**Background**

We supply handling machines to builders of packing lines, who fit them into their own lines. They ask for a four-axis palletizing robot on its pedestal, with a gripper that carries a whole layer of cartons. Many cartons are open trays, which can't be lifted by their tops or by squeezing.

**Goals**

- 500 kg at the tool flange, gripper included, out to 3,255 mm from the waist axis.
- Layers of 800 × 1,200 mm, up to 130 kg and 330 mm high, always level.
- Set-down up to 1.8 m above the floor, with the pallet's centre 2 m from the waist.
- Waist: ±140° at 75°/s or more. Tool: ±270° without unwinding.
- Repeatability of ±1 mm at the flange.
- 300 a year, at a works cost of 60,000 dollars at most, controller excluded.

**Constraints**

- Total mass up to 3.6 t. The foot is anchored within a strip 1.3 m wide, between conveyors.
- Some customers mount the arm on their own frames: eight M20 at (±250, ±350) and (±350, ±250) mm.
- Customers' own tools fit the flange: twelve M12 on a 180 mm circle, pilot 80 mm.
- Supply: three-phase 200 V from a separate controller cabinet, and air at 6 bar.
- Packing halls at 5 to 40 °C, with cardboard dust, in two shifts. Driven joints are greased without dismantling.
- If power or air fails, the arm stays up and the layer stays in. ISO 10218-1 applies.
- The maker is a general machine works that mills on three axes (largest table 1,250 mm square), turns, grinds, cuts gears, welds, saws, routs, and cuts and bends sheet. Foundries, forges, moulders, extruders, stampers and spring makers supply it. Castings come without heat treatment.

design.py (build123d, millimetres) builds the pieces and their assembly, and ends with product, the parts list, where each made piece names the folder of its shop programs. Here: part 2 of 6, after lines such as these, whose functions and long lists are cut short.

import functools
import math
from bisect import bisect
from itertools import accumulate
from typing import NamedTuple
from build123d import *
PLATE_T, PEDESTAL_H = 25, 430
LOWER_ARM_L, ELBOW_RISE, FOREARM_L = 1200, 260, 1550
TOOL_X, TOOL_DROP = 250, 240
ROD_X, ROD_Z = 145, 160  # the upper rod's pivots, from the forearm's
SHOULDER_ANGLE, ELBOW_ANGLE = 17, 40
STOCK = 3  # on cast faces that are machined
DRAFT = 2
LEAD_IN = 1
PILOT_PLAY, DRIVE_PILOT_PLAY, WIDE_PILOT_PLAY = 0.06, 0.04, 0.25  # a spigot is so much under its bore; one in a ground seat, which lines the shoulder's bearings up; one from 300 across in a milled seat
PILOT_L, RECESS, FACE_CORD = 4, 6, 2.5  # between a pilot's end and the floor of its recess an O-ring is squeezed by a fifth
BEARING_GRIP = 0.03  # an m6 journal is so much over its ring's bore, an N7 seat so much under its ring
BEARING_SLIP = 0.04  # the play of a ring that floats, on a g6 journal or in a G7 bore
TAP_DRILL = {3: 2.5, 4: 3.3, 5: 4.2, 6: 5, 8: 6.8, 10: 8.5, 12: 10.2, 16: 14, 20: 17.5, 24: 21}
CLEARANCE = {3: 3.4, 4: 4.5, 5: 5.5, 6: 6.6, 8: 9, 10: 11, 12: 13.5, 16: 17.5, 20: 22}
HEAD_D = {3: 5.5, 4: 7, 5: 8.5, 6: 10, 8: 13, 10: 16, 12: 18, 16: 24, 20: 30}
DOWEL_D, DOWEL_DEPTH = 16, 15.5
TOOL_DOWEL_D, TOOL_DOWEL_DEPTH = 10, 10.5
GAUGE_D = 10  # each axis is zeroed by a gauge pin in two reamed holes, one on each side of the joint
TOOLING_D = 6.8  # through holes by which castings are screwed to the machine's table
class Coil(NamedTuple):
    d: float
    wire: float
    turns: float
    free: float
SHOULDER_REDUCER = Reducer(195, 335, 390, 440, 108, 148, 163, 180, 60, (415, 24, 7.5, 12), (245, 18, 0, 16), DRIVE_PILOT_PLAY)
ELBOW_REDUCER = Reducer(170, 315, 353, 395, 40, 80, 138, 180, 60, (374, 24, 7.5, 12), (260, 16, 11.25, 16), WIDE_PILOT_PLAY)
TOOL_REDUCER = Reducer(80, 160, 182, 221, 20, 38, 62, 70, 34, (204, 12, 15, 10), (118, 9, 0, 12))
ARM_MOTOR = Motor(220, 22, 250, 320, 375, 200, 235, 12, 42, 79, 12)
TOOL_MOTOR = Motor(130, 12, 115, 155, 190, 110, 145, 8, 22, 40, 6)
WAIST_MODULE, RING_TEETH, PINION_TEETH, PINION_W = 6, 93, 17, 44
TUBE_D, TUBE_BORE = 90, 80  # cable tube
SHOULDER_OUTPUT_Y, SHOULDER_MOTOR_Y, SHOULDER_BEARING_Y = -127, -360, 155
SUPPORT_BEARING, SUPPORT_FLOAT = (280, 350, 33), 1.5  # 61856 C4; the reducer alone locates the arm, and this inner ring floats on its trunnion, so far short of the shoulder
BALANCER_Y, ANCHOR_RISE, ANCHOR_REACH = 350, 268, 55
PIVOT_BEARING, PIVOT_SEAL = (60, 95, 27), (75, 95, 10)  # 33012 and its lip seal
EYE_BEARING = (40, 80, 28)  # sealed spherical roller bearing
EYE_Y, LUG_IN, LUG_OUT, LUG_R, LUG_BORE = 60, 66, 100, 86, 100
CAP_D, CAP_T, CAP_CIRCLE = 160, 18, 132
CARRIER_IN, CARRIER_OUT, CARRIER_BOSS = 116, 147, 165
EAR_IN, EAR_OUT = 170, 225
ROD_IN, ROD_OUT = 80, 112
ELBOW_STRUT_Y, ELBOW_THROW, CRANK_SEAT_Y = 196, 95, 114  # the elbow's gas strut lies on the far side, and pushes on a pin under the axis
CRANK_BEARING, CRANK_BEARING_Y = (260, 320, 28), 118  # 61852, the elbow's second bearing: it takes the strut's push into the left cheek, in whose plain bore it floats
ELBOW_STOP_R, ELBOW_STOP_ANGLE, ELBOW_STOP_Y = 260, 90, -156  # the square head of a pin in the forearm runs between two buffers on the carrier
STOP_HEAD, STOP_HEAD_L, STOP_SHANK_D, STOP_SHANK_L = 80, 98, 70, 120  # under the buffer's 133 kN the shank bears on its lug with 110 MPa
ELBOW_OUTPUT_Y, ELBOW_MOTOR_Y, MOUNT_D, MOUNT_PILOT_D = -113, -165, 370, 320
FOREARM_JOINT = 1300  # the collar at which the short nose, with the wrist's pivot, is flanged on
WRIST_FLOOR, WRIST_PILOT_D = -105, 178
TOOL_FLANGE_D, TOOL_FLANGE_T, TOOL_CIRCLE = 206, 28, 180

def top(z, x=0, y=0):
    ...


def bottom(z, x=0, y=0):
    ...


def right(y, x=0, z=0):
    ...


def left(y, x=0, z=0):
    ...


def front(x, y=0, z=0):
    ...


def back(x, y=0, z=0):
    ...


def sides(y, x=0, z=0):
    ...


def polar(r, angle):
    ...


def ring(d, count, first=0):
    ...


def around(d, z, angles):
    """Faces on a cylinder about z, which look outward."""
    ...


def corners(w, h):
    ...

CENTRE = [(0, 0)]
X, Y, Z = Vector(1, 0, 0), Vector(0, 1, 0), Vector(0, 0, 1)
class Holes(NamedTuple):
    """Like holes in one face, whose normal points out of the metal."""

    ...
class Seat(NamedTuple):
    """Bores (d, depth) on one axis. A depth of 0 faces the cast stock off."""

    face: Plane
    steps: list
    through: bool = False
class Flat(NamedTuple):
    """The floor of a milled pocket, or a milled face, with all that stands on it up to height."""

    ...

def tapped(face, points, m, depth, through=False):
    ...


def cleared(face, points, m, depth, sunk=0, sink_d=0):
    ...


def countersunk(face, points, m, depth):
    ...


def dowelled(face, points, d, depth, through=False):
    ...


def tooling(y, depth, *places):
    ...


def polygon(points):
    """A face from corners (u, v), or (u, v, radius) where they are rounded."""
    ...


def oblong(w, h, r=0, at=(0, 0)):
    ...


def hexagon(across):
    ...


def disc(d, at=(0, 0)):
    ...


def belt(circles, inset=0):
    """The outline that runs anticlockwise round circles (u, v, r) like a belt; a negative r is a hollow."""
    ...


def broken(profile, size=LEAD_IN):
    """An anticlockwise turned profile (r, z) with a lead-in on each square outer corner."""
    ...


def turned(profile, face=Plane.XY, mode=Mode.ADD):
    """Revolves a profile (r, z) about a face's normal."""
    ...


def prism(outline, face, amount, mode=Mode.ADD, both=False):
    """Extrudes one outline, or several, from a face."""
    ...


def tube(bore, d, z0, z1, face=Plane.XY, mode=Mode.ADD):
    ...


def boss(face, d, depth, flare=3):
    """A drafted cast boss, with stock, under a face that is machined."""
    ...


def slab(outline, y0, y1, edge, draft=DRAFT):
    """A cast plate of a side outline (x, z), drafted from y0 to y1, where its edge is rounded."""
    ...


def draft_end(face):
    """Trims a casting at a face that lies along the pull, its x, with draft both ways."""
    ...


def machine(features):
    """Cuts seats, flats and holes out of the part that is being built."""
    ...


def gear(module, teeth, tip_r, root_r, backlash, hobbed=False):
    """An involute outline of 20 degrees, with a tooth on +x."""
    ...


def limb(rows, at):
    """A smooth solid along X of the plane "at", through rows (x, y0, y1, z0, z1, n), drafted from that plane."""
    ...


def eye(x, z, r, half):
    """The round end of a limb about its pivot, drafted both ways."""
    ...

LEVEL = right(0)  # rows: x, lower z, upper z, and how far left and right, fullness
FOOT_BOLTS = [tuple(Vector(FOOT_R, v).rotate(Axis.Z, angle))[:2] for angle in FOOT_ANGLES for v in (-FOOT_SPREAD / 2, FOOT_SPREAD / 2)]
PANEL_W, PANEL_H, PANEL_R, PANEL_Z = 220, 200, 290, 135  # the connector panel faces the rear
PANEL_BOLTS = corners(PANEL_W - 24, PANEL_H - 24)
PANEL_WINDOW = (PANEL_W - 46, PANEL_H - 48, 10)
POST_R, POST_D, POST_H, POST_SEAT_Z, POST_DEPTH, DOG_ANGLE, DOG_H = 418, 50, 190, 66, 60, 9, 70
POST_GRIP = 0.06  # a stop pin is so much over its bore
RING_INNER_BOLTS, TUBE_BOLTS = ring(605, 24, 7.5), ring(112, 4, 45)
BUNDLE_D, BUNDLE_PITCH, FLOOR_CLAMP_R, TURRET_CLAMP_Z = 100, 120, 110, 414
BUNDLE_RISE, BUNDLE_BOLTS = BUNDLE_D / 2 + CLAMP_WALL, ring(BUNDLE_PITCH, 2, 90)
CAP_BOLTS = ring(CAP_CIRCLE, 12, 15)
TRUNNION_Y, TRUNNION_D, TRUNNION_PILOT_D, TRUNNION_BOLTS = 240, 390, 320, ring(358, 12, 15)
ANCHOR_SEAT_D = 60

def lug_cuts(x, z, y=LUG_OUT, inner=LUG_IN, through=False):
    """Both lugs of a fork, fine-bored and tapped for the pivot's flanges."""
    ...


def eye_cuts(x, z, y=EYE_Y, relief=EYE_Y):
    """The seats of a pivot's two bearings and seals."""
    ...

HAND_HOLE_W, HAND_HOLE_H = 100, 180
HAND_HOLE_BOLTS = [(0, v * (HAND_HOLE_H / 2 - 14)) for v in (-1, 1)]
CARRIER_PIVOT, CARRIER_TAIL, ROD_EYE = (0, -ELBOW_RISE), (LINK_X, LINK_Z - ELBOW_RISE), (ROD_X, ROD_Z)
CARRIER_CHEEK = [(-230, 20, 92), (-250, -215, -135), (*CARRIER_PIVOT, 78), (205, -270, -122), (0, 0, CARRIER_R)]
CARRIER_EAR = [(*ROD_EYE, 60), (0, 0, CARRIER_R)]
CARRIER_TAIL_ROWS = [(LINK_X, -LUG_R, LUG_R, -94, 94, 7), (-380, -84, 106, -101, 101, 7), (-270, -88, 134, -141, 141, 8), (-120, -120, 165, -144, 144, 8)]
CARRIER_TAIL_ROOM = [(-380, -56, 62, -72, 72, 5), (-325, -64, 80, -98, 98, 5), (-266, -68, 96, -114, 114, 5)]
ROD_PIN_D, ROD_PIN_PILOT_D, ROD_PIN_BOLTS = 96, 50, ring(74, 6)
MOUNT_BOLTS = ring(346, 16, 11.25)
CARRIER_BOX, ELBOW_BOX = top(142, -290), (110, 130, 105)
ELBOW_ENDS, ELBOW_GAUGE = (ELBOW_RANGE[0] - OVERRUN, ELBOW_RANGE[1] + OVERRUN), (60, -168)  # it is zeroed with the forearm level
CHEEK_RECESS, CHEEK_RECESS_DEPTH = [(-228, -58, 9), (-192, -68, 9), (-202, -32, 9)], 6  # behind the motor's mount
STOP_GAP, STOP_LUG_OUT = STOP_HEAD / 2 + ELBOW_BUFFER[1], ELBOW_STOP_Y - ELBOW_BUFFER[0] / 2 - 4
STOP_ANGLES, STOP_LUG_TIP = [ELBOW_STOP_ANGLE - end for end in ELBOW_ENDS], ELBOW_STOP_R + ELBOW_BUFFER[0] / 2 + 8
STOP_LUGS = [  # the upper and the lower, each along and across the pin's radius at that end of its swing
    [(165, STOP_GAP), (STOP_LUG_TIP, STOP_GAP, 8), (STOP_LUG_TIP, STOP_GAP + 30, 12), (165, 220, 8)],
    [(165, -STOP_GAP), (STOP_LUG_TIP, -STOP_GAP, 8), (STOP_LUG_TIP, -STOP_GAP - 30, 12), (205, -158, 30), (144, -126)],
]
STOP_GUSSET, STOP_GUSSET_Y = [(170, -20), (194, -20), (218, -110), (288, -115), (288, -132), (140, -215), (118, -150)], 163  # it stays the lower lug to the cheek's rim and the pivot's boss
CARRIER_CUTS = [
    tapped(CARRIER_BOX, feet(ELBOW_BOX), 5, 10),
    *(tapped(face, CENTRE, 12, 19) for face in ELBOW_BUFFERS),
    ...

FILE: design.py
@functools.cache
def carrier_skin():
    with BuildPart() as skin:
        add(limb(CARRIER_TAIL_ROWS, LEVEL))
        eye(*CARRIER_TAIL, LUG_R + 2, LUG_OUT - 4)
        for face in sides(LUG_OUT, *CARRIER_TAIL):
            boss(face, CAP_D + 4, 50)
        prism(oblong(ELBOW_BOX[0] + 10, ELBOW_BOX[1] + 50, 15), CARRIER_BOX, -45)
        add(limb(CARRIER_TAIL_ROOM, LEVEL), mode=Mode.SUBTRACT)
        prism(polygon([(-250, -200), (0, -200), (0, 200), (-150, 200), (-226, 70, 150)]), right(0), CARRIER_IN, Mode.SUBTRACT, both=True)  # room for the forearm
        prism(polygon([(-600, -200), (-262, -200), (-250, 92, 25), (-392, 62, 10), (-410, 200), (-600, 200)]), right(0), LUG_IN, Mode.SUBTRACT, both=True)  # and for the rear link
        add(slab(belt(CARRIER_CHEEK), -CARRIER_IN, -CARRIER_OUT - STOCK, 6))
        add(slab(belt(CARRIER_CHEEK + CARRIER_EAR), CARRIER_IN, CARRIER_OUT + STOCK, 6))
        add(slab(belt(CHEEK_RECESS), -CARRIER_OUT - STOCK, CHEEK_RECESS_DEPTH - CARRIER_OUT - STOCK, 3, 8), mode=Mode.SUBTRACT)
        for outline, angle in zip(STOP_LUGS, STOP_ANGLES):
            add(slab(polygon(outline).rotate(Axis.Z, angle), -CARRIER_IN, STOP_LUG_OUT, 3))
        add(slab(polygon(STOP_GUSSET).rotate(Axis.Z, STOP_ANGLES[1]), -CARRIER_IN, -STOP_GUSSET_Y, 3))
        add(slab(disc(MOUNT_D + 12), STOP_LUG_OUT - 5, -CARRIER_OUT - STOCK, 3), mode=Mode.SUBTRACT)  # room for the motor's mount
        for face in sides(CARRIER_BOSS, *CARRIER_PIVOT):
            boss(face, 128, 20, 12)
    return skin.part


def make_elbow_carrier():
    with BuildPart() as carrier:
        add(carrier_skin())
        machine(CARRIER_CUTS)
    return carrier.part


# ---------------------------------------------------------------- forearm, upper rod and wrist
FOREARM_HUB_R, FOREARM_RIGHT, FOREARM_LEFT, FOREARM_MID_Y, FOREARM_WALL = 212, -104, 74, -10, 7
ELBOW_FLANGE_Y = ELBOW_OUTPUT_Y + ELBOW_REDUCER.flange_to
COLLAR, COLLAR_T, NOSE_FLANGE_T = (-60, 162, -74, 96, 3.2), 28, 24
FOREARM_ROOT_ROWS = [
    (20, -196, 200, -68, 96, 5), (160, -160, 182, -72, 98, 5), (300, -125, 168, -73, 98, 4.5), (460, -100, 160, -73, 97, 4), (700, -70, 152, -73, 93, 3.2), (900, -58, 142, -73, 90, 2.6),
    (1120, -48, 132, -73, 86, 2.4), (1205, -48, 135, -73, 87, 2.4), (1275, -58, 158, -74, 95, 3.1), (FOREARM_JOINT + STOCK, *COLLAR),
]
FOREARM_ROOT_ROOM = [(x, low + FOREARM_WALL, high - FOREARM_WALL, far + FOREARM_WALL, near - FOREARM_WALL, n) for x, low, high, far, near, n in FOREARM_ROOT_ROWS[1:-2]] + [(FOREARM_JOINT - COLLAR_T, -42, 146, -63, 80, 3)]
FOREARM_NOSE_ROWS = [(FOREARM_JOINT + 10, -54, 102, -60, 60, 3), (1400, -66, 86, -58, 58, 3.5), (FOREARM_L, -78, 78, -54, 54, 6)]
FOREARM_NOSE_ROOM = [(FOREARM_JOINT + NOSE_FLANGE_T, -44, 88, -48, 48, 3), (1400, -54, 74, -46, 46, 3.2), (1512, -63, 67, -43, 43, 4)]
# Four M16 at 100 kN hold the nose; they stand clear of its eye, so that a straight driver reaches them, and the joint stays shut up to 16 kN m, against 4 in use
UPPER_BOLT, LOWER_BOLT, COLLAR_LUG = (36, 126), (76, -28), (52, 98)
FOREARM_BOLTS, FOREARM_DOWELS = [(way * y, z) for y, z in (UPPER_BOLT, LOWER_BOLT) for way in (-1, 1)], [(0, -32), (0, 132)]
FOREARM_PASSAGE, FOREARM_PASSAGE_D = front(FOREARM_JOINT, 0, 26), 76
FOREARM_GATE = left(76, 555, 36)  # a faced pad on the far side, through which the thin walls are filled
CRANK_SEAT, ELBOW_STOP = left(CRANK_SEAT_Y), polar(ELBOW_STOP_R, ELBOW_STOP_ANGLE)
CRANK_PAD = [(-105, -20, 40), (-55, -95, 40), (55, -95, 40), (105, -20, 40)]  # it carries the crank disc, clear of the upper rod's swing
CRANK_BOLTS, CRANK_DOWELS = ([(way * u, v) for way in (-1, 1) for u, v in half] for half in ([(36, 6), (108, 12), (90, 62), (52, 98)], [(70, 22)]))
CRANK_DOWEL_L, CRANK_DOWEL_DEPTH, GAUGE_BOSS_Y = 55, 28, 110
STOP_HEAD_Y = FOREARM_RIGHT + 3  # a slot so deep keeps the head square to the buffers
ELBOW_STOP_LUG = [(-55, 160, 40), (55, 160, 40), (*ELBOW_STOP, 65)]
FITTING_PADS, FITTING_BOLTS = [right(-107, 380, z) for z in (-20, 75)], [(-27, 8), (0, -16), (27, 8)]  # three-cornered pads for the user's fittings
FOREARM_SLOT, FOREARM_SLOT_SIZE = (776, 36), (190, 46, 23)  # a long slot in each side
FOREARM_INLET, FOREARM_OUTLET, INLET_SIZE, OUTLET_SIZE = top(157, 350, FOREARM_MID_Y), (1425, 5), (70, 40, 20), (80, 44, 22)  # for the tool motor's leads
TOOL_LEADS = (12, 8)  # power with brake, and encoder
HOSE_PADS = [top(168, 500, FOREARM_MID_Y), top(142, 1160, FOREARM_MID_Y)]
HOSE_BOLTS = [(0, -36), (0, 36)]
GREASE_WAY = Vector(*polar(1, 125)).rotate(Axis.X, 90)  # grease goes in here over the spur gears, through the reducer, and out under the motor
FOREARM_GREASE = Plane(GREASE_WAY * (FOREARM_HUB_R + 0.6) + Y * 33, x_dir=Y, z_dir=GREASE_WAY)
LEAD_PAD, LEAD_PAD_BOLTS = right(-72, 1366, 30), [(0, 22 * k) for k in (-1, 0, 1)]  # three threads for the user's leads; they stand behind the outlet


def joint_cuts(way):
    """A face of the collar's joint, milled from both sides."""
    return [Flat(face, 24, 250, COLLAR_LUG[1] + 2) for face in sides(-1, FOREARM_JOINT + 12 * way, (COLLAR[0] + COLLAR[1]) / 2)]


def collar_lugs(x0, x1):
    for way in (-1, 1):
        add(slab(oblong(x1 - x0, COLLAR_LUG[0], 8, ((x0 + x1) / 2, LOWER_BOLT[1])), 0, way * COLLAR_LUG[1], 3))


FOREARM_ROOT_CUTS = [
    tapped(FOREARM_GREASE, CENTRE, 8, 15, through=True),
    Seat(right(FOREARM_RIGHT), [(ELBOW_REDUCER.flange_d + 5, ELBOW_FLANGE_Y - FOREARM_RIGHT), (ELBOW_REDUCER.body_d, ELBOW_FLANGE_Y + 32 - FOREARM_RIGHT)], through=True),
    tapped(right(ELBOW_FLANGE_Y), ring(*ELBOW_REDUCER.case_bolts[:3]), 12, 23),
    *joint_cuts(1),
    tapped(front(FOREARM_JOINT), FOREARM_BOLTS, 16, COLLAR_T + 10),
    dowelled(front(FOREARM_JOINT), FOREARM_DOWELS, TOOL_DOWEL_D, TOOL_DOWEL_DEPTH),
    *(tapped(face, HOSE_BOLTS, 6, 36, through=True) for face in HOSE_PADS),
    Seat(CRANK_SEAT, [(CRANK_BEARING[1], 0)]),
    Flat(FOREARM_GATE, 54, 54, CRANK_SEAT_Y + STOCK + 1 - FOREARM_GATE.origin.Y),
    Seat(left(CRANK_SEAT_Y, 0, -ELBOW_THROW), [(HEAD_D[20] + 6, 22)]),  # for the head of the crank pin's screw
    tapped(CRANK_SEAT, CRANK_BOLTS, 10, 22),
    dowelled(CRANK_SEAT, CRANK_DOWELS, DOWEL_D, CRANK_DOWEL_DEPTH),
    Flat(right(STOP_HEAD_Y, *ELBOW_STOP), STOP_HEAD + 0.3, STOP_HEAD + 24),
    Seat(right(STOP_HEAD_Y, *ELBOW_STOP), [(STOP_SHANK_D, STOP_SHANK_L / 2 + 1)], through=True),
    Seat(left(STOP_HEAD_Y + STOP_SHANK_L, *ELBOW_STOP), [(STOP_SHANK_D, STOP_SHANK_L / 2 + 1)], through=True),
    dowelled(left(GAUGE_BOSS_Y, *ELBOW_GAUGE), CENTRE, GAUGE_D, 18),
    *(tapped(face, FITTING_BOLTS, 8, 24, through=True) for face in FITTING_PADS),
    *tooling(102, 55, (270, -50), (270, 90), (600, -5), (600, 80), (1150, 22), (1150, 62)),
]
FOREARM_NOSE_CUTS = [
    *eye_cuts(FOREARM_L, 0),
    *joint_cuts(-1),
    *(Flat(face, 24, 70, COLLAR_LUG[1] + 2) for face in sides(-1, FOREARM_JOINT + NOSE_FLANGE_T + 12, UPPER_BOLT[1] + 13)),  # the seats of the screws' heads
    *(Flat(face, 24, 64, 40) for face in sides(LOWER_BOLT[0] - 14, FOREARM_JOINT + NOSE_FLANGE_T + 12, LOWER_BOLT[1] - 6)),
    cleared(front(FOREARM_JOINT + NOSE_FLANGE_T), FOREARM_BOLTS, 16, NOSE_FLANGE_T),
    dowelled(back(FOREARM_JOINT), [(y, -z) for y, z in FOREARM_DOWELS], TOOL_DOWEL_D, TOOL_DOWEL_DEPTH),
    tapped(LEAD_PAD, LEAD_PAD_BOLTS, 6, 12),
]


@functools.cache
def forearm_root_skin():
    with BuildPart() as skin:
        add(limb(FOREARM_ROOT_ROWS, LEVEL))
        turned([(0, FOREARM_RIGHT), (FOREARM_HUB_R - 1, FOREARM_RIGHT, 4), (FOREARM_HUB_R + 2, -4), (FOREARM_HUB_R - 1, FOREARM_LEFT + 1, 36), (0, FOREARM_LEFT + 1)], left(0))
        for face in HOSE_PADS:
            prism(oblong(44, 96, 12), face, -40)
        collar_lugs(FOREARM_JOINT - COLLAR_T - 2, FOREARM_JOINT + 15)
        add(slab(belt(CRANK_PAD), FOREARM_LEFT - 10, CRANK_SEAT_Y + STOCK, 6))
        add(slab(disc(32, ELBOW_GAUGE), FOREARM_LEFT - 10, GAUGE_BOSS_Y, 3))
        ingate = CRANK_SEAT_Y + STOCK - FOREARM_GATE.origin.Y
        turned([(0, -10), (23, -10), (21, ingate), (0, ingate)], FOREARM_GATE)
        for y in (FOREARM_RIGHT, STOP_HEAD_Y + STOP_SHANK_L):
            add(slab(belt(ELBOW_STOP_LUG), 0, y, 4))
        for face in FITTING_PADS:
            add(slab(belt([(face.origin.X + u, face.origin.Z + v, 17) for u, v in FITTING_BOLTS]), -88, face.origin.Y, 3))
        draft_end(front(FOREARM_JOINT + STOCK - 0.1))
    return skin.part


@functools.cache
def forearm_root_room():
    with BuildPart() as room:
        add(limb(FOREARM_ROOT_ROOM, LEVEL))
        tube(0, 2 * FOREARM_HUB_R, -120, 120, left(0), Mode.SUBTRACT)  # the hub's wall stays
        tube(0, FOREARM_PASSAGE_D, -COLLAR_T - 2, 10, FOREARM_PASSAGE)
        prism(oblong(150, 80, 40), left(30, 410, 26), 50)  # window
        prism(oblong(*INLET_SIZE), FOREARM_INLET.offset(-30), 46)
        for side in (right, left):
            with BuildSketch(side(0, *FOREARM_SLOT)):
                add(oblong(*FOREARM_SLOT_SIZE))
            extrude(amount=105, taper=DRAFT)
        gear_r, wall_r, floor = ELBOW_REDUCER.body_d / 2 + 0.5, FOREARM_HUB_R - 13, FOREARM_LEFT - 11
        turned([(0, ELBOW_FLANGE_Y + 20), (gear_r - 12, ELBOW_FLANGE_Y + 20), (gear_r, ELBOW_FLANGE_Y + 32), (wall_r, ELBOW_FLANGE_Y + 44, 10), (wall_r, floor, 26), (0, floor)], left(0))  # the reducer's grease room
    return room.part


def make_forearm_root():
    with BuildPart() as root:
        add(forearm_root_skin())
        add(forearm_root_room(), mode=Mode.SUBTRACT)
        machine(FOREARM_ROOT_CUTS)
    return root.part


@functools.cache
def forearm_nose_skin():
    with BuildPart() as skin:
        rear, ahead = FOREARM_JOINT - STOCK, FOREARM_JOINT + NOSE_FLANGE_T + STOCK
        add(limb([(rear - 2, *COLLAR), (ahead + 2, *COLLAR)], LEVEL))
        collar_lugs(rear - 12, ahead + 12)
        draft_end(back(rear))
        draft_end(front(ahead))
        add(limb(FOREARM_NOSE_ROWS, LEVEL))
        eye(FOREARM_L, 0, 80, EYE_Y - 4)
        for face in sides(EYE_Y, FOREARM_L):
            boss(face, 132, 30, 10)
        add(slab(oblong(22, 66, 10, (LEAD_PAD.origin.X, LEAD_PAD.origin.Z)), -40, LEAD_PAD.origin.Y, 3))
    return skin.part


@functools.cache
def forearm_nose_room():
    with BuildPart() as room:
        add(limb(FOREARM_NOSE_ROOM, LEVEL))
        tube(0, 124, -EYE_Y, EYE_Y, left(0, FOREARM_L), Mode.SUBTRACT)  # the eye's wall stays
        tube(0, FOREARM_PASSAGE_D, -10, NOSE_FLANGE_T + 2, FOREARM_PASSAGE)
        prism(oblong(*OUTLET_SIZE), right(-20, *FOREARM_OUTLET), 55)
    return room.part


def make_forearm_nose():
    with BuildPart() as nose:
        add(forearm_nose_skin())
        add(forearm_nose_room(), mode=Mode.SUBTRACT)
        machine(FOREARM_NOSE_CUTS)
    return nose.part


ROD_T, ROD_EYE_R, ROD_WEB, ROD_FLANGE = ROD_OUT - ROD_IN, 54, 18, 14
ROD_H, ROD_BOW_H, ROD_END_H = 56, 68, 96  # it is deeper in the bow, and flares into its eyes
ROD_BOW, ROD_KNEE_R = 54, 500  # between its eyes the rod dips behind the forearm and its hose
ROD_ARCH_X, ROD_ARCH, ROD_ARCH_R = 1330, 40, 200  # then it arches over the wrist's lug and cap, and clears them with the elbow's upper buffer fully squeezed
ROD_KNEES = [(160, 0, ROD_H, ROD_KNEE_R), (640, -ROD_BOW, ROD_BOW_H, ROD_KNEE_R), (1070, -ROD_BOW, ROD_BOW_H, ROD_KNEE_R), (ROD_ARCH_X, ROD_ARCH, ROD_H, ROD_ARCH_R)]
ROD_TOOLING = [(110, 0), (FOREARM_L / 2, -ROD_BOW), ((ROD_ARCH_X + FOREARM_L) / 2, ROD_ARCH / 2)]


def rod_outline(short, end_h, inset):
    line = [(short, 0, end_h, 10), *ROD_KNEES, (FOREARM_L - short, ROD_ARCH * short / (FOREARM_L - ROD_ARCH_X), end_h, 10)]
    return polygon([(x, z + way * (high / 2 - inset), r) for way in (-1, 1) for x, z, high, r in line[::-way]])


UPPER_ROD_CUTS = [  # each eye is shut in between its bearing, which its shoulder meets, and the ear that carries the pin
    *(Seat(right(-ROD_T / 2, x), [(2 * ROD_EYE_R + 6, 0), (EYE_BEARING[1] - BEARING_GRIP, EYE_BEARING[2]), (EYE_BEARING[1] - 10, ROD_T + 1)], through=True) for x in (0, FOREARM_L)),
    *(Seat(left(ROD_T / 2, x), [(2 * ROD_EYE_R + 6, 0)]) for x in (0, FOREARM_L)),
    Holes(right(-ROD_WEB / 2), ROD_TOOLING, TOOLING_D, ROD_WEB),
]


@functools.cache
def upper_rod_skin():
    with BuildPart() as skin:
        for way in (-1, 1):
            add(slab(rod_outline(0, ROD_END_H, 0), 0, way * (ROD_T / 2 - 1), 3))
            add(slab(rod_outline(75, ROD_H, ROD_FLANGE), way * ROD_T / 2, way * ROD_WEB / 2, 3, 8), mode=Mode.SUBTRACT)
        for x in (0, FOREARM_L):
            turned([(0, -ROD_T / 2 - STOCK), (ROD_EYE_R - 1, -ROD_T / 2 - STOCK), (ROD_EYE_R, 0), (ROD_EYE_R - 1, ROD_T / 2 + STOCK), (0, ROD_T / 2 + STOCK)], left(0, x))
    return skin.part


def make_upper_rod():
    with BuildPart() as rod:
        add(upper_rod_skin())
        machine(UPPER_ROD_CUTS)
    return rod.part


WRIST_R, WRIST_TOP = 124, 124
WRIST_ROWS = [(0, -LUG_R, LUG_R, -94, 94, 7), (90, -94, 98, -103, 103, 6), (170, -98, 115, -115, 115, 4.5), (TOOL_X + 10, -99, WRIST_TOP - 3, -119, 119, 3.6)]
WRIST_ROOM = [(70, -76, 76, -56, 56, 5), (130, -78, 92, -88, 88, 5), (180, -78, 102, -102, 102, 4.4), (TOOL_X + 10, -78, 107, -105, 105, 3.6)]
WRIST_EAR, WRIST_EAR_OUT = [(190, -20, 50), (255, -20, 50), (*ROD_EYE, 75)], 165  # the rod's pin is sunk into the ear
WRIST_RECESS, WRIST_RECESS_Y = [(*centre, 30) for centre in (WRIST_EAR[0][:2], WRIST_EAR[1][:2], (210, 85), (155, 60))], 130  # under the pin the ear is a rim round a recess
WRIST_WEB_T, WRIST_WEB_FILLET = 40, 10  # a web joins the ear to the shell, up to the room that the rod swings in
ROD_ROOM = [(*centre, ROD_EYE_R + 9) for centre in ((20, ROD_Z), ROD_EYE, (250, 220))]
WRIST_WINDOW, WRIST_WINDOW_SIZE = (165, -10), (110, 62, 31)
WRIST_RING_T = 48  # the ring that the drive is bolted to
# Its threads are three diameters long: in A356 as cast they yield at 26 kN (M8) and 41 (M10), and their screws are tightened to 17 and 27.
WRIST_CUTS = [
    *lug_cuts(0, 0, through=True),
    Seat(left(WRIST_EAR_OUT, *ROD_EYE), [(ROD_PIN_D + 6, WRIST_EAR_OUT - CARRIER_OUT), (ROD_PIN_PILOT_D, WRIST_EAR_OUT - CARRIER_IN + 2)], through=True),
    tapped(left(CARRIER_OUT, *ROD_EYE), ROD_PIN_BOLTS, 8, CARRIER_OUT - CARRIER_IN, through=True),
    Seat(bottom(WRIST_FLOOR, TOOL_X), [(2 * WRIST_R, 0), (WRIST_PILOT_D, WRIST_RING_T + STOCK)], through=True),
    tapped(bottom(WRIST_FLOOR, TOOL_X), ring(*TOOL_REDUCER.case_bolts[:3]), 10, 36),
]


def wrist_web():
    with BuildPart() as web:
        prism(belt(WRIST_EAR, 2), right(CARRIER_IN + 2), WRIST_WEB_T)
        add(slab(belt(ROD_ROOM), CARRIER_IN - WRIST_WEB_T, CARRIER_IN, WRIST_WEB_FILLET), mode=Mode.SUBTRACT)
    return web.part


@functools.cache
def wrist_skin():
    with BuildPart() as skin:
        add(limb(WRIST_ROWS, LEVEL))
        eye(0, 0, LUG_R + 2, LUG_OUT - 4)
        turned([(0, WRIST_FLOOR - STOCK), (WRIST_R - 3, WRIST_FLOOR - STOCK), (WRIST_R, WRIST_FLOOR + 10), (WRIST_R, WRIST_TOP, 72), (0, WRIST_TOP + 2)], top(0, TOOL_X))
        for face in sides(LUG_OUT):
            boss(face, CAP_D + 4, 50)
        prism(polygon([(-120, -130), (20, -130), (80, -60, 60), (165, 170), (-120, 170)]), right(0), LUG_IN, Mode.SUBTRACT, both=True)  # the forearm's fork
        add(slab(belt(WRIST_EAR), CARRIER_IN, WRIST_EAR_OUT, 6))
        add(slab(belt(WRIST_RECESS), WRIST_EAR_OUT + 1, WRIST_RECESS_Y, 8, 5), mode=Mode.SUBTRACT)
        add(wrist_web())
    return skin.part


@functools.cache
def wrist_room():
    with BuildPart() as room:
        add(limb(WRIST_ROOM, LEVEL))
        tube(0, 2 * WRIST_R, 0, WRIST_RING_T + 2, top(WRIST_FLOOR, TOOL_X), Mode.SUBTRACT)  # the bolting ring stays
        bore, wall = WRIST_PILOT_D / 2 - STOCK, WRIST_R - 14
        turned([(0, WRIST_FLOOR - 10), (bore, WRIST_FLOOR - 10), (bore, WRIST_FLOOR + WRIST_RING_T), (wall, WRIST_FLOOR + WRIST_RING_T, 10), (wall, WRIST_TOP - 14, 58), (0, WRIST_TOP - 12)], top(0, TOOL_X))
        prism(oblong(*WRIST_WINDOW_SIZE), right(-70, *WRIST_WINDOW), 60)
    return room.part


def make_wrist_body():
    with BuildPart() as wrist:
        add(wrist_skin())
        add(wrist_room(), mode=Mode.SUBTRACT)
        machine(WRIST_CUTS)
    return wrist.part


# ---------------------------------------------------------------- drive covers and mounts; z = 0 is the face that they bear on
def shaft_r(d, play=PILOT_PLAY):
    return (d - play) / 2


def journal_r(d):
    return (d + BEARING_GRIP) / 2


def motor_bolts(motor):
    return ring(motor.circle, 4, 45)


def revolved(profile, cuts=()):
    with BuildPart() as piece:
        turned(profile)
        machine(cuts)
    return piece.part


def plate(outline, thickness, cuts=(), windows=()):
    with BuildPart() as piece:
        with BuildSketch():
            add(outline)
            for window in windows:
                add(window, mode=Mode.SUBTRACT)
        extrude(amount=thickness)
        machine(cuts)
    return piece.part

def discs(m, points):
    return [disc(CLEARANCE[m], p) for p in points]


COVER_Y = SHOULDER_OUTPUT_Y - SHOULDER_REDUCER.flange_to
COVER_RIM, COVER_H, COVER_GREASE = 33, COVER_Y - SHOULDER_MOTOR_Y, ring(374, 2, 90)
SHOULDER_COVER_CUTS = [
    Seat(bottom(0), [(SHOULDER_REDUCER.flange_d + 8, 0), (SHOULDER_REDUCER.body_d, 12)]),
    Seat(top(COVER_H), [(340, 0), (ARM_MOTOR.pilot_d, RECESS)]),
    cleared(top(COVER_RIM), ring(*SHOULDER_REDUCER.case_bolts[:3]), 12, COVER_RIM, sunk=4),
    tapped(top(COVER_H), motor_bolts(ARM_MOTOR), 12, 21),
    tapped(top(COVER_RIM), COVER_GREASE, 8, 15, through=True),
]


@functools.cache
def shoulder_cover_skin():
    r, bore = SHOULDER_REDUCER.flange_d / 2, SHOULDER_REDUCER.body_d / 2
    inside = [(56, 52), (150, 52, 8), (164, 18, 6), (bore - 1.5, 18), (bore - 1, -STOCK)]
    return revolved([*inside, (r + 1, -STOCK), (r, COVER_RIM), (177, COVER_RIM, 3), (162, COVER_H + STOCK), (57, COVER_H + STOCK)])


def make_shoulder_cover():
    with BuildPart() as cover:
        add(shoulder_cover_skin())
        machine(SHOULDER_COVER_CUTS)
    return cover.part


TRUNNION_END = SHOULDER_BEARING_Y - TRUNNION_Y
TRUNNION_R, TRUNNION_PILOT_R, TRUNNION_STEP = shaft_r(SUPPORT_BEARING[0], BEARING_SLIP), shaft_r(TRUNNION_PILOT_D, DRIVE_PILOT_PLAY), TRUNNION_END + SUPPORT_BEARING[2] + SUPPORT_FLOAT
TRUNNION_TURNED = [(TRUNNION_R, TRUNNION_END), (TRUNNION_R, TRUNNION_STEP), (149, TRUNNION_STEP), (149, -25), (TRUNNION_PILOT_R, -25), (TRUNNION_PILOT_R, 0), (TRUNNION_D / 2, 0), (TRUNNION_D / 2, CAP_T)]
TRUNNION_DISH = [(140, CAP_T), (128, 8), (0, 8), (0, -6), (110, -6), (120, -16), (123, TRUNNION_END)]  # left as cast
SHOULDER_TRUNNION_CUTS = [cleared(top(CAP_T), TRUNNION_BOLTS, 12, CAP_T)]


def make_shoulder_trunnion():
    return revolved(broken(TRUNNION_TURNED + TRUNNION_DISH), SHOULDER_TRUNNION_CUTS)


MOUNT_TOP, MOUNT_FLOOR = -ELBOW_MOTOR_Y - CARRIER_OUT, -ELBOW_OUTPUT_Y - CARRIER_OUT
MOUNT_NOSE = MOUNT_FLOOR - PILOT_L - 1  # it centres the O-ring
MOUNT_PILOT_R, MOUNT_BORE_R, MOUNT_DRAIN = shaft_r(MOUNT_PILOT_D, WIDE_PILOT_PLAY), 70, top(MOUNT_TOP, 0, -126)
MOUNT_CROSS_WAY = right(-MOUNT_PILOT_R, 0, MOUNT_FLOOR / 2)  # spent grease goes from the bottom of the bore through this plugged drilling to the drain
ELBOW_MOUNT = broken([
    (MOUNT_BORE_R, MOUNT_NOSE), (84, MOUNT_NOSE), (85, MOUNT_FLOOR - PILOT_L), (shaft_r(ELBOW_REDUCER.pilot_d), MOUNT_FLOOR - PILOT_L), (shaft_r(ELBOW_REDUCER.pilot_d), MOUNT_FLOOR), (MOUNT_PILOT_R, MOUNT_FLOOR), (MOUNT_PILOT_R, 0),
    (MOUNT_D / 2, 0), (MOUNT_D / 2, MOUNT_TOP), (ARM_MOTOR.pilot_d / 2, MOUNT_TOP), (ARM_MOTOR.pilot_d / 2, MOUNT_TOP - RECESS), (MOUNT_BORE_R, MOUNT_TOP - RECESS),
])
ELBOW_MOUNT_CUTS = [
    tapped(top(MOUNT_TOP), ring(346, 4), 8, MOUNT_TOP, through=True),  # for jacking screws
    cleared(top(MOUNT_TOP), MOUNT_BOLTS, 12, MOUNT_TOP, sunk=9),
    cleared(top(MOUNT_TOP), ring(*ELBOW_REDUCER.output_bolts[:3]), 16, MOUNT_TOP - MOUNT_FLOOR, sunk=17),
    tapped(top(MOUNT_TOP), motor_bolts(ARM_MOTOR), 12, 22),
    tapped(MOUNT_CROSS_WAY, CENTRE, 10, 13)._replace(depth=MOUNT_PILOT_D / 2 - MOUNT_BORE_R + 1, through=True),
    tapped(MOUNT_DRAIN, CENTRE, 8, 12)._replace(depth=MOUNT_TOP - MOUNT_FLOOR / 2),
]


def make_elbow_motor_mount():
    return revolved(ELBOW_MOUNT, ELBOW_MOUNT_CUTS)


TOOL_OUTPUT_Z = TOOL_FLANGE_T - TOOL_DROP
HOUSING_D, HOUSING_H, HOUSING_SPIGOT = 230, WRIST_FLOOR - TOOL_OUTPUT_Z - TOOL_REDUCER.flange_to, 8
WRIST_HOUSING = broken([
    (TOOL_REDUCER.body_d / 2, -HOUSING_H), (HOUSING_D / 2, -HOUSING_H), (HOUSING_D / 2, 0), (shaft_r(WRIST_PILOT_D), 0), (shaft_r(WRIST_PILOT_D), HOUSING_SPIGOT),
    (TOOL_MOTOR.pilot_d / 2, HOUSING_SPIGOT), (TOOL_MOTOR.pilot_d / 2, HOUSING_SPIGOT - RECESS), (45, HOUSING_SPIGOT - RECESS), (45, -20), (TOOL_REDUCER.body_d / 2, -20),
])
HOUSING_GREASE = [front(HOUSING_D / 2, 0, -32), back(-HOUSING_D / 2, 0, -32)]
STAY_SCREW_ZS, TOOL_GAUGE_D = (-50, -20), 6  # the tool axis is zeroed by a gauge with two pins, in housing and flange
WRIST_HOUSING_CUTS = [
    cleared(top(0), ring(*TOOL_REDUCER.case_bolts[:3]), 10, HOUSING_H),
    tapped(top(HOUSING_SPIGOT), motor_bolts(TOOL_MOTOR), 8, 16),
    *(tapped(face, CENTRE, 8, 26, through=True) for face in HOUSING_GREASE),
    *(tapped(left(HOUSING_D / 2, 0, z), CENTRE, 6, 15) for z in STAY_SCREW_ZS),
    dowelled(right(-HOUSING_D / 2, 0, 14 - HOUSING_H), CENTRE, TOOL_GAUGE_D, 10),
]


def make_wrist_drive_housing():
    return revolved(WRIST_HOUSING, WRIST_HOUSING_CUTS)


TOOL_PILOT_D = 80
TOOL_FLANGE = broken([
    (0, 8), (TOOL_PILOT_D / 2, 8), (TOOL_PILOT_D / 2, 0), (TOOL_FLANGE_D / 2, 0), (TOOL_FLANGE_D / 2, TOOL_FLANGE_T),
    (shaft_r(TOOL_REDUCER.pilot_d), TOOL_FLANGE_T), (shaft_r(TOOL_REDUCER.pilot_d), TOOL_FLANGE_T + 5), (0, TOOL_FLANGE_T + 5),
])
TOOL_BOLTS = ring(TOOL_CIRCLE, 12, 15)
TOOL_DOWEL, OUTPUT_DOWEL = [(TOOL_CIRCLE / 2, 0)], [(-TOOL_REDUCER.output_bolts[0] / 2, 0)]  # one on each bolt circle, as on an ISO 9409-1 flange
TOOL_FLANGE_CUTS = [
    cleared(bottom(0), ring(*TOOL_REDUCER.output_bolts[:3]), 12, TOOL_FLANGE_T, sunk=13),
    Holes(bottom(0), TOOL_BOLTS, TAP_DRILL[12], TOOL_FLANGE_T, 12, 24),
    dowelled(bottom(0), TOOL_DOWEL, TOOL_DOWEL_D, TOOL_DOWEL_DEPTH),
    dowelled(top(TOOL_FLANGE_T), OUTPUT_DOWEL, TOOL_DOWEL_D, TOOL_DOWEL_DEPTH),
    dowelled(right(-TOOL_FLANGE_D / 2, 0, 17), CENTRE, TOOL_GAUGE_D, 10),
]


def make_tool_flange():
    return revolved(TOOL_FLANGE, TOOL_FLANGE_CUTS)


TUBE_FLANGE_T, TUBE_TOP, TUBE_SPIGOT = 8, 190, 20
CABLE_TUBE = broken([(TUBE_BORE / 2, -TUBE_SPIGOT), (shaft_r(TUBE_D), -TUBE_SPIGOT), (shaft_r(TUBE_D), 0), (64, 0), (64, TUBE_FLANGE_T), (TUBE_D / 2, TUBE_FLANGE_T), (TUBE_D / 2, TUBE_TOP), (TUBE_BORE / 2, TUBE_TOP)])
CABLE_TUBE_CUTS = [cleared(bottom(0), TUBE_BOLTS, 6, TUBE_FLANGE_T)]


def make_cable_tube():
    return revolved(CABLE_TUBE, CABLE_TUBE_CUTS)


STOP_POST = broken([(0, 0), ((POST_D + POST_GRIP) / 2, 0), ((POST_D + POST_GRIP) / 2, POST_H), (0, POST_H)])


def make_stop_post():
    return revolved(STOP_POST)


STOP_SHANK_R, STOP_CORNER_R = (STOP_SHANK_D + POST_GRIP) / 2, math.ceil(STOP_HEAD / math.sqrt(2))
ELBOW_STOP_PIN = [(0, -STOP_SHANK_L), (STOP_SHANK_R - LEAD_IN, -STOP_SHANK_L), (STOP_SHANK_R, LEAD_IN - STOP_SHANK_L), (STOP_SHANK_R, 0), (STOP_CORNER_R, 0), (STOP_CORNER_R, STOP_HEAD_L), (0, STOP_HEAD_L)]


def make_elbow_stop_pin():
    with BuildPart() as pin:
        turned(ELBOW_STOP_PIN)
        prism(oblong(STOP_HEAD, STOP_HEAD), top(0), STOP_SHANK_L + 1, Mode.INTERSECT, both=True)
    return pin.part


PINION_BORE, PINION_H, PINION_KEY, PINION_BACKLASH, PINION_DROP = 50, 66, 14, 0.3, 113  # it hangs hub down, with its teeth close under the gearbox's bearing
PINION_TIP_R = WAIST_MODULE * (PINION_TEETH / 2 + 1)
PINION_BLANK = [(PINION_BORE / 2, 0), (PINION_TIP_R, 0), (PINION_TIP_R, PINION_W), (40, PINION_W), (40, PINION_H), (PINION_BORE / 2, PINION_H)]
PINION_KEY_TO = PINION_BORE / 2 + 3.8  # two keys, DIN 6885


def make_waist_pinion():
    with BuildPart() as pinion:
        turned(broken(PINION_BLANK))
        prism(gear(WAIST_MODULE, PINION_TEETH, PINION_TIP_R + 0.5, PINION_TIP_R - 2.25 * WAIST_MODULE, PINION_BACKLASH, hobbed=True), top(-1), PINION_H + 2, Mode.INTERSECT)
        prism(oblong(2 * PINION_KEY_TO, PINION_KEY), top(0), PINION_H, Mode.SUBTRACT)
    return pinion.part


# ---------------------------------------------------------------- pivots
BEARING_Y = EYE_Y - PIVOT_SEAL[2] - 1  # the outer face of a pivot's bearing
SHIM_T, SHAFT_END_D = 1, 50
LAND_R = PIVOT_SEAL[0] / 2
SLIDING_R = PIVOT_BEARING[0] / 2 - 0.015  # the cones slide on, g6; in a fork the centre screw clamps them on their spacer, which sets the preload, and at the elbow the trunnions' shims set it
JACKING = ring(CAP_CIRCLE, 2, 90)


def pivot_flange(lug_t, land_to):
    """From the land that the seal runs on, over the sleeve in the lug, round the flange."""
    return [(LAND_R, -land_to), (LAND_R, -lug_t), (shaft_r(LUG_BORE), -lug_t), (shaft_r(LUG_BORE), 0), (CAP_D / 2, 0), (CAP_D / 2, CAP_T)]


CAP_HOLES = cleared(top(CAP_T), CAP_BOLTS, 10, CAP_T, sunk=7)
CAP_CUTS = [CAP_HOLES, tapped(top(CAP_T), JACKING, 8, CAP_T, through=True)]
CAP_CROWN = [(44, CAP_T), (44, CAP_T + 3), (0, CAP_T + 3)]
PIVOT_STEM = [
    (0, 20 - 2 * LUG_OUT), (shaft_r(SHAFT_END_D), 20 - 2 * LUG_OUT), (shaft_r(SHAFT_END_D), -LUG_OUT - BEARING_Y - 0.5), (SLIDING_R, -LUG_OUT - BEARING_Y - 0.5), (SLIDING_R, BEARING_Y - LUG_OUT),
    *pivot_flange(LUG_OUT - LUG_IN, LUG_OUT - BEARING_Y),
]
PIVOT_SHAFT = broken(PIVOT_STEM + CAP_CROWN)
PIVOT_SHAFT_CUTS = [*CAP_CUTS, tapped(bottom(20 - 2 * LUG_OUT), CENTRE, 20, 32)]
CAP_LAND = LUG_OUT - BEARING_Y - SHIM_T
PIVOT_CAP = broken([(11, -18), (SHAFT_END_D / 2, -18), (SHAFT_END_D / 2, -CAP_LAND), *pivot_flange(LUG_OUT - LUG_IN, CAP_LAND), *CAP_CROWN[:2], (17, CAP_T + 3), (17, 3), (11, 3)])


def make_pivot_shaft():
    return revolved(PIVOT_SHAFT, PIVOT_SHAFT_CUTS)


def make_pivot_cap():
    return revolved(PIVOT_CAP, CAP_CUTS)


END_WASHER_D, END_WASHER_T, END_BOLTS = 52, 5, ring(20, 2)
EYE_R, EYE_W = journal_r(EYE_BEARING[0]), EYE_BEARING[2]
ELBOW_BEARING_Y = CARRIER_BOSS - EYE_Y + BEARING_Y
STUB_FROM = BALANCER_Y - EYE_W / 2 - EAR_OUT
STUB_TO = STUB_FROM + EYE_W - 0.2  # short of the ring, so that the washer clamps it
TRUNNION_LAND = EAR_OUT - ELBOW_BEARING_Y - SHIM_T
TRUNNION_TIP = TRUNNION_LAND + SHIM_T + PIVOT_BEARING[2]
ELBOW_TRUNNION = broken([
    (0, -TRUNNION_TIP), (SLIDING_R, -TRUNNION_TIP), (SLIDING_R, -TRUNNION_LAND), *pivot_flange(EAR_OUT - EAR_IN, TRUNNION_LAND),
    (33, CAP_T), (33, STUB_FROM - 20), (26, STUB_FROM), (EYE_R, STUB_FROM), (EYE_R, STUB_TO), (0, STUB_TO),
])
ELBOW_TRUNNION_CUTS = [cleared(bottom(0), CAP_BOLTS, 10, CAP_T), tapped(bottom(0), JACKING, 8, CAP_T, through=True), tapped(top(STUB_TO), END_BOLTS, 6, 14)]


def make_elbow_trunnion():
    return revolved(ELBOW_TRUNNION, ELBOW_TRUNNION_CUTS)


STUB_R = 36


def strut_stub(seat_y, cone_l):
    """From the cone of a pin that is seated at seat_y, out to the journal for the elbow strut's ball."""
    shoulder, r = ELBOW_STRUT_Y - EYE_W / 2 - seat_y, EYE_BEARING[0] / 2 - 0.02
    return [(STUB_R, shoulder - cone_l), (24, shoulder), (r, shoulder), (r, shoulder + EYE_W - 0.2), (0, shoulder + EYE_W - 0.2)]


TAIL_SHAFT = broken([*PIVOT_STEM, (STUB_R, CAP_T), *strut_stub(LUG_OUT, 40)])
TAIL_SHAFT_CUTS = [*ELBOW_TRUNNION_CUTS[:2], tapped(top(TAIL_SHAFT[-1][1]), END_BOLTS, 6, 14), PIVOT_SHAFT_CUTS[-1]]
DISC_R, DISC_RIM_R, DISC_STEP, DISC_T = journal_r(CRANK_BEARING[0]), 138, CRANK_BEARING_Y + CRANK_BEARING[2] - CRANK_SEAT_Y, 38
CRANK_PIN_SEAT, CRANK_PIN_PILOT_D, CRANK_PIN_PILOT_L = top(DISC_T, 0, ELBOW_THROW), 50, 20  # one M20 from behind draws the pin onto its collar
CRANK_DISC = broken([(0, 0), (DISC_R, 0), (DISC_R, DISC_STEP), (DISC_RIM_R, DISC_STEP), (DISC_RIM_R, DISC_T), (0, DISC_T)])
DISC_HOLES = cleared(top(DISC_T), CRANK_BOLTS, 10, DISC_T, sunk=12)
CRANK_DISC_CUTS = [
    tapped(top(DISC_T), [(-48, 54), (0, 0), (48, 54)], 8, DISC_T, through=True),  # for jacking screws
    Seat(CRANK_PIN_SEAT, [(CRANK_PIN_PILOT_D, CRANK_PIN_PILOT_L + 1)]),
    cleared(CRANK_PIN_SEAT, CENTRE, 20, DISC_T),
    DISC_HOLES,
    dowelled(top(DISC_T), CRANK_DOWELS, DOWEL_D, DISC_T, through=True),
]
CRANK_PIN = broken([(0, -CRANK_PIN_PILOT_L), (shaft_r(CRANK_PIN_PILOT_D), -CRANK_PIN_PILOT_L), (shaft_r(CRANK_PIN_PILOT_D), 0), (STUB_R, 0), *strut_stub(CRANK_SEAT_Y + DISC_T, 14)])
CRANK_PIN_CUTS = [tapped(bottom(-CRANK_PIN_PILOT_L), CENTRE, 20, 31), tapped(top(CRANK_PIN[-1][1]), END_BOLTS, 6, 14)]


def make_tail_shaft():
    return revolved(TAIL_SHAFT, TAIL_SHAFT_CUTS)


def make_crank_disc():
    return revolved(CRANK_DISC, CRANK_DISC_CUTS)


def make_crank_pin():
    return revolved(CRANK_PIN, CRANK_PIN_CUTS)


ROD_PIN_T, ROD_PIN_TIP, ROD_PIN_NECK = 12, CARRIER_OUT - ROD_IN - 0.2, CARRIER_OUT - ROD_IN - EYE_W
ROD_PIN = broken([
    (0, -ROD_PIN_TIP), (EYE_R, -ROD_PIN_TIP), (EYE_R, -ROD_PIN_NECK), (shaft_r(ROD_PIN_PILOT_D), -ROD_PIN_NECK), (shaft_r(ROD_PIN_PILOT_D), 0),
    (ROD_PIN_D / 2, 0), (ROD_PIN_D / 2, ROD_PIN_T), (0, ROD_PIN_T),
])
ROD_PIN_CUTS = [cleared(top(ROD_PIN_T), ROD_PIN_BOLTS, 8, ROD_PIN_T), tapped(bottom(-ROD_PIN_TIP), END_BOLTS, 6, 14)]


def make_rod_pin():
    return revolved(ROD_PIN, ROD_PIN_CUTS)


END_WASHER_CUTS = [countersunk(top(END_WASHER_T), END_BOLTS, 6, END_WASHER_T)]


def make_end_washer():
    return plate(disc(END_WASHER_D), END_WASHER_T, END_WASHER_CUTS)


ANCHOR_D, ANCHOR_W, ANCHOR_HEX, ANCHOR_COLLAR, ANCHOR_THREAD, ANCHOR_RELIEF = 25, 20, 50, 20, 32, (19.6, 6)
ANCHOR_TIP = ANCHOR_REACH + ANCHOR_W / 2
ANCHOR_PIN = [
    (0, -ANCHOR_THREAD), (10, -ANCHOR_THREAD), (12, 2 - ANCHOR_THREAD), (12, 0), (24, 0), (ANCHOR_SEAT_D / 2, 3), (ANCHOR_SEAT_D / 2, ANCHOR_COLLAR - 3), (24, ANCHOR_COLLAR),
    (15, ANCHOR_TIP - ANCHOR_W), (ANCHOR_D / 2 - 0.02, ANCHOR_TIP - ANCHOR_W), (ANCHOR_D / 2 - 0.02, ANCHOR_TIP - 1), (ANCHOR_D / 2 - 1, ANCHOR_TIP), (0, ANCHOR_TIP),
]
ANCHOR_PIN_CUTS = [tapped(top(ANCHOR_TIP), CENTRE, 10, 21)]


def make_anchor_pin():
    with BuildPart() as pin:
        turned(ANCHOR_PIN)
        prism(hexagon(ANCHOR_HEX), top(0), ANCHOR_TIP + 1, Mode.INTERSECT, both=True)
        tube(ANCHOR_RELIEF[0], 30, -ANCHOR_RELIEF[1], 0, mode=Mode.SUBTRACT)
        machine(ANCHOR_PIN_CUTS)
    return pin.part


# ---------------------------------------------------------------- spring balancers; they hang from z = 0
BALANCER_D, BALANCER_WALL, BALANCER_FROM, BALANCER_L, BALANCER_SPIGOT = 200, 4, 85, 695, 30
PISTON_ROD_D, PISTON_ROD_L, PISTON_T, ROD_END_NECK = 40, 715, 22, 55
# Both springs are shot-peened after coiling, before they are phosphated
OUTER_SPRING, INNER_SPRING = Coil(186, 18, 9.5, 600), Coil(145, 14, 12, 588)  # 24 and 14 N/mm; 12.6 kN and 660 MPa with the arm right forward
COVER_STEP, PISTON_STEP, INNER_GUIDE_H = 4, 4, 14  # the inner spring sits on the outer one's guides
BALANCER_SEAT_D, PISTON_R = 194, 94  # the tube's ends are bored true
SPIGOT_R = (BALANCER_SEAT_D - WIDE_PILOT_PLAY) / 2
HEAD_FLAT, HEAD_CAP_D = 80, 90


def balancer_length(lean):
    return math.sqrt(LOWER_ARM_L**2 + ANCHOR_RISE**2 - 2 * LOWER_ARM_L * ANCHOR_RISE * math.cos(math.radians(lean)))


def radial(z):
    return around(BALANCER_D, z, range(0, 360, 60))


PISTON_DROP = balancer_length(SHOULDER_ANGLE) - ROD_END_NECK - PISTON_ROD_L
SPRING_FITTED = BALANCER_FROM + BALANCER_L - BALANCER_SPIGOT - PISTON_DROP
INNER_FITTED = SPRING_FITTED - COVER_STEP - PISTON_STEP
HEAD_FOOT = -BALANCER_FROM - BALANCER_SPIGOT
BALANCER_HEAD = [(0, HEAD_FOOT), (SPIGOT_R - 2, HEAD_FOOT), (SPIGOT_R, HEAD_FOOT + 2), (SPIGOT_R, -BALANCER_FROM), (BALANCER_D / 2, -BALANCER_FROM), (BALANCER_D / 2, 62, 24), (0, 62)]
BALANCER_HEAD_CUTS = [
    *(Flat(face, 150, 156, BALANCER_D / 2 - HEAD_FLAT + 1) for face in sides(HEAD_FLAT)),
    Seat(right(-HEAD_FLAT), [(HEAD_CAP_D - BEARING_GRIP, 10), (EYE_BEARING[1] + 4, HEAD_FLAT - EYE_W / 2), (EYE_BEARING[1] - BEARING_GRIP, HEAD_FLAT + EYE_W / 2)]),
    Seat(left(HEAD_FLAT), [(EYE_BEARING[1] - 8, HEAD_FLAT - EYE_W / 2 + 1)], through=True),
    *(tapped(face, CENTRE, 10, 23) for face in radial(HEAD_FOOT + BALANCER_SPIGOT / 2)),
]


def make_balancer_head():
    return revolved(BALANCER_HEAD, BALANCER_HEAD_CUTS)


BALANCER_TUBE_END = [(BALANCER_D / 2 - BALANCER_WALL, BALANCER_SPIGOT + 3), (BALANCER_SEAT_D / 2, BALANCER_SPIGOT + 1), (BALANCER_SEAT_D / 2, 0.5), (BALANCER_SEAT_D / 2 + 0.5, 0), (BALANCER_D / 2, 0)]
BALANCER_TUBE = BALANCER_TUBE_END + [(r, BALANCER_L - z) for r, z in BALANCER_TUBE_END[::-1]]
BALANCER_TUBE_CUTS = [Holes(face, CENTRE, 10.5, BALANCER_WALL + 1) for z in (BALANCER_SPIGOT / 2, BALANCER_L - BALANCER_SPIGOT / 2) for face in radial(z)]


def make_balancer_tube():
    return revolved(BALANCER_TUBE, BALANCER_TUBE_CUTS)


GUIDE_BUSH, INNER_SEAT = (PISTON_ROD_D, 44, 40), BALANCER_SPIGOT + COVER_STEP
SPRING_GUIDE_R, INNER_GUIDE_R = (coil.d / 2 - coil.wire - 2 for coil in (OUTER_SPRING, INNER_SPRING))
BALANCER_COVER = broken([
    (GUIDE_BUSH[1] / 2, -15), (BALANCER_D / 2 - 5, -15), (BALANCER_D / 2, -10), (BALANCER_D / 2, 0), (SPIGOT_R, 0), (SPIGOT_R, BALANCER_SPIGOT), (SPRING_GUIDE_R, BALANCER_SPIGOT),
    (SPRING_GUIDE_R, INNER_SEAT), (INNER_GUIDE_R, INNER_SEAT), (INNER_GUIDE_R, INNER_SEAT + INNER_GUIDE_H), (21, INNER_SEAT + INNER_GUIDE_H), (21, GUIDE_BUSH[2] - 15), (GUIDE_BUSH[1] / 2, GUIDE_BUSH[2] - 15),
])
BALANCER_COVER_CUTS = [*(tapped(face, CENTRE, 10, 23) for face in radial(BALANCER_SPIGOT / 2)), Holes(bottom(-15), [(0, 42)], 8, INNER_SEAT + INNER_GUIDE_H + 15)]  # and a vent


def make_balancer_cover():
    return revolved(BALANCER_COVER, BALANCER_COVER_CUTS)


PISTON = broken([(11, 0), (PISTON_ROD_D / 2 + 0.05, 0), (PISTON_ROD_D / 2 + 0.05, -PISTON_STEP - INNER_GUIDE_H), (INNER_GUIDE_R, -PISTON_STEP - INNER_GUIDE_H), (INNER_GUIDE_R, -PISTON_STEP), (SPRING_GUIDE_R, -PISTON_STEP), (SPRING_GUIDE_R, 0), (PISTON_R, 0), (PISTON_R, 10), (30, PISTON_T), (11, PISTON_T)])


def make_spring_plate():
    return revolved(PISTON)


PISTON_ROD_CUTS = [tapped(top(PISTON_ROD_L), CENTRE, 20, 38), Holes(bottom(0), CENTRE, 22, 52, 24, 44, through=False)]  # M24 x 2 for the rod end


def make_balancer_rod():
    return plate(disc(PISTON_ROD_D), PISTON_ROD_L, PISTON_ROD_CUTS)


def make_balancer_spring():
    return plate(disc(OUTER_SPRING.d), SPRING_FITTED, windows=[disc(OUTER_SPRING.d - 2 * OUTER_SPRING.wire)])


def make_inner_spring():
    return plate(disc(INNER_SPRING.d), INNER_FITTED, windows=[disc(INNER_SPRING.d - 2 * INNER_SPRING.wire)])


# ---------------------------------------------------------------- plate and sheet of the arm
PLATE_SIZE, PLATE_AT = (1160, 2650), (-20, 425)
ANCHOR_PADS, PAD_BOLTS = [(x, y) for x in (515, -555) for y in (-520, 100, 1370)], [(0, -55), (0, 55)]
FLOOR_CLAMP = top(PLATE_T, -FLOOR_CLAMP_R)
FLOOR_PLATE_CUTS = [
    tapped(top(PLATE_T), FOOT_BOLTS, 20, PLATE_T, through=True),
    cleared(top(PLATE_T), [(x + u, y + v) for x, y in ANCHOR_PADS for u, v in PAD_BOLTS], 20, PLATE_T),
    tapped(FLOOR_CLAMP, BUNDLE_BOLTS, 6, 12),
]


def make_floor_plate():
    return plate(oblong(*PLATE_SIZE, 20, PLATE_AT), PLATE_T, FLOOR_PLATE_CUTS)


PAD_T = 20


def make_anchor_pad():
    return plate(oblong(86, 190, 10), PAD_T, windows=discs(20, PAD_BOLTS))


PANEL_T, GASKET_T, GASKET_SET = 6, 2, 1.7
SOCKETS, SOCKET_BOLTS, SOCKET_CUTOUT = [(x, -31) for x in (-62, 0, 62)], corners(32, 103), (35, 86)  # rectangular connectors, size 16B: the turret's power, the arm's power, signals
AIR_PORTS, EARTH_STUD = [(68, 54)], (-31, -31)
BOARD_SIZE, BOARD_AT, BOARD_T, BOARD_CORNER, BOARD_PLUG_X, STANDOFF_H = (124, 50), (-14, 49), 1.6, 3, 46, 14
BOARD_HOLES = corners(BOARD_SIZE[0] - 9, BOARD_SIZE[1] - 9)
CELLS = [(3, 9.5), (3, -9.5)]  # the plus pins of two AA holders
HOLDER_PEGS = [(x + u, y + v) for x, y in CELLS for u, v in ((-2.75, -6), (-49.25, 6))]
BOARD_POSTS = [(BOARD_AT[0] + u, BOARD_AT[1] + v) for u, v in BOARD_HOLES]
BOARD_PLUG = (BOARD_AT[0] + BOARD_PLUG_X, BOARD_AT[1])
SOCKET_SCREWS = [(x + u, y + v) for x, y in SOCKETS for u, v in SOCKET_BOLTS]
PANEL_CUTS = [tapped(top(PANEL_T), SOCKET_SCREWS, 4, PANEL_T, through=True), tapped(top(PANEL_T), [EARTH_STUD], 6, PANEL_T, through=True), Holes(top(PANEL_T), BOARD_POSTS, 4.2, PANEL_T)]


def make_connector_panel():
    windows = [*discs(6, PANEL_BOLTS), *(oblong(*SOCKET_CUTOUT, 3, p) for p in SOCKETS), *discs(20, AIR_PORTS)]
    return plate(oblong(PANEL_W, PANEL_H, 12), PANEL_T, PANEL_CUTS, windows)


def make_panel_gasket():
    return plate(oblong(PANEL_W, PANEL_H, 12), GASKET_T, windows=[*discs(6, PANEL_BOLTS), oblong(*PANEL_WINDOW)])


def make_battery_board():
    return plate(oblong(*BOARD_SIZE, BOARD_CORNER), BOARD_T, windows=[*(disc(3.2, p) for p in BOARD_HOLES), *(disc(2.65, p) for p in HOLDER_PEGS)])


LID_T = 3


def make_hand_hole_cover():
    return plate(oblong(HAND_HOLE_W - 14, HAND_HOLE_H - 10, HAND_HOLE_W / 2 - 7), LID_T, windows=discs(6, HAND_HOLE_BOLTS))


def make_hand_hole_gasket():
    return plate(oblong(HAND_HOLE_W + 4, HAND_HOLE_H + 8, HAND_HOLE_W / 2 + 2), GASKET_T, windows=[*discs(6, HAND_HOLE_BOLTS), oblong(HAND_HOLE_W - 36, HAND_HOLE_H - 56, HAND_HOLE_W / 2 - 18)])


FAN, FAN_T, FAN_BOLTS = 120, 38, corners(105, 105)
SHROUD_T, SHROUD_W, SHROUD_H, SHROUD_LIP, SHROUD_GAP = 2, 150, 170, 42, 12
SHROUD_BOLTS, SHROUD_FAN_Z = [(SHROUD_LIP - 12, -35), (SHROUD_LIP - 12, 35)], -90
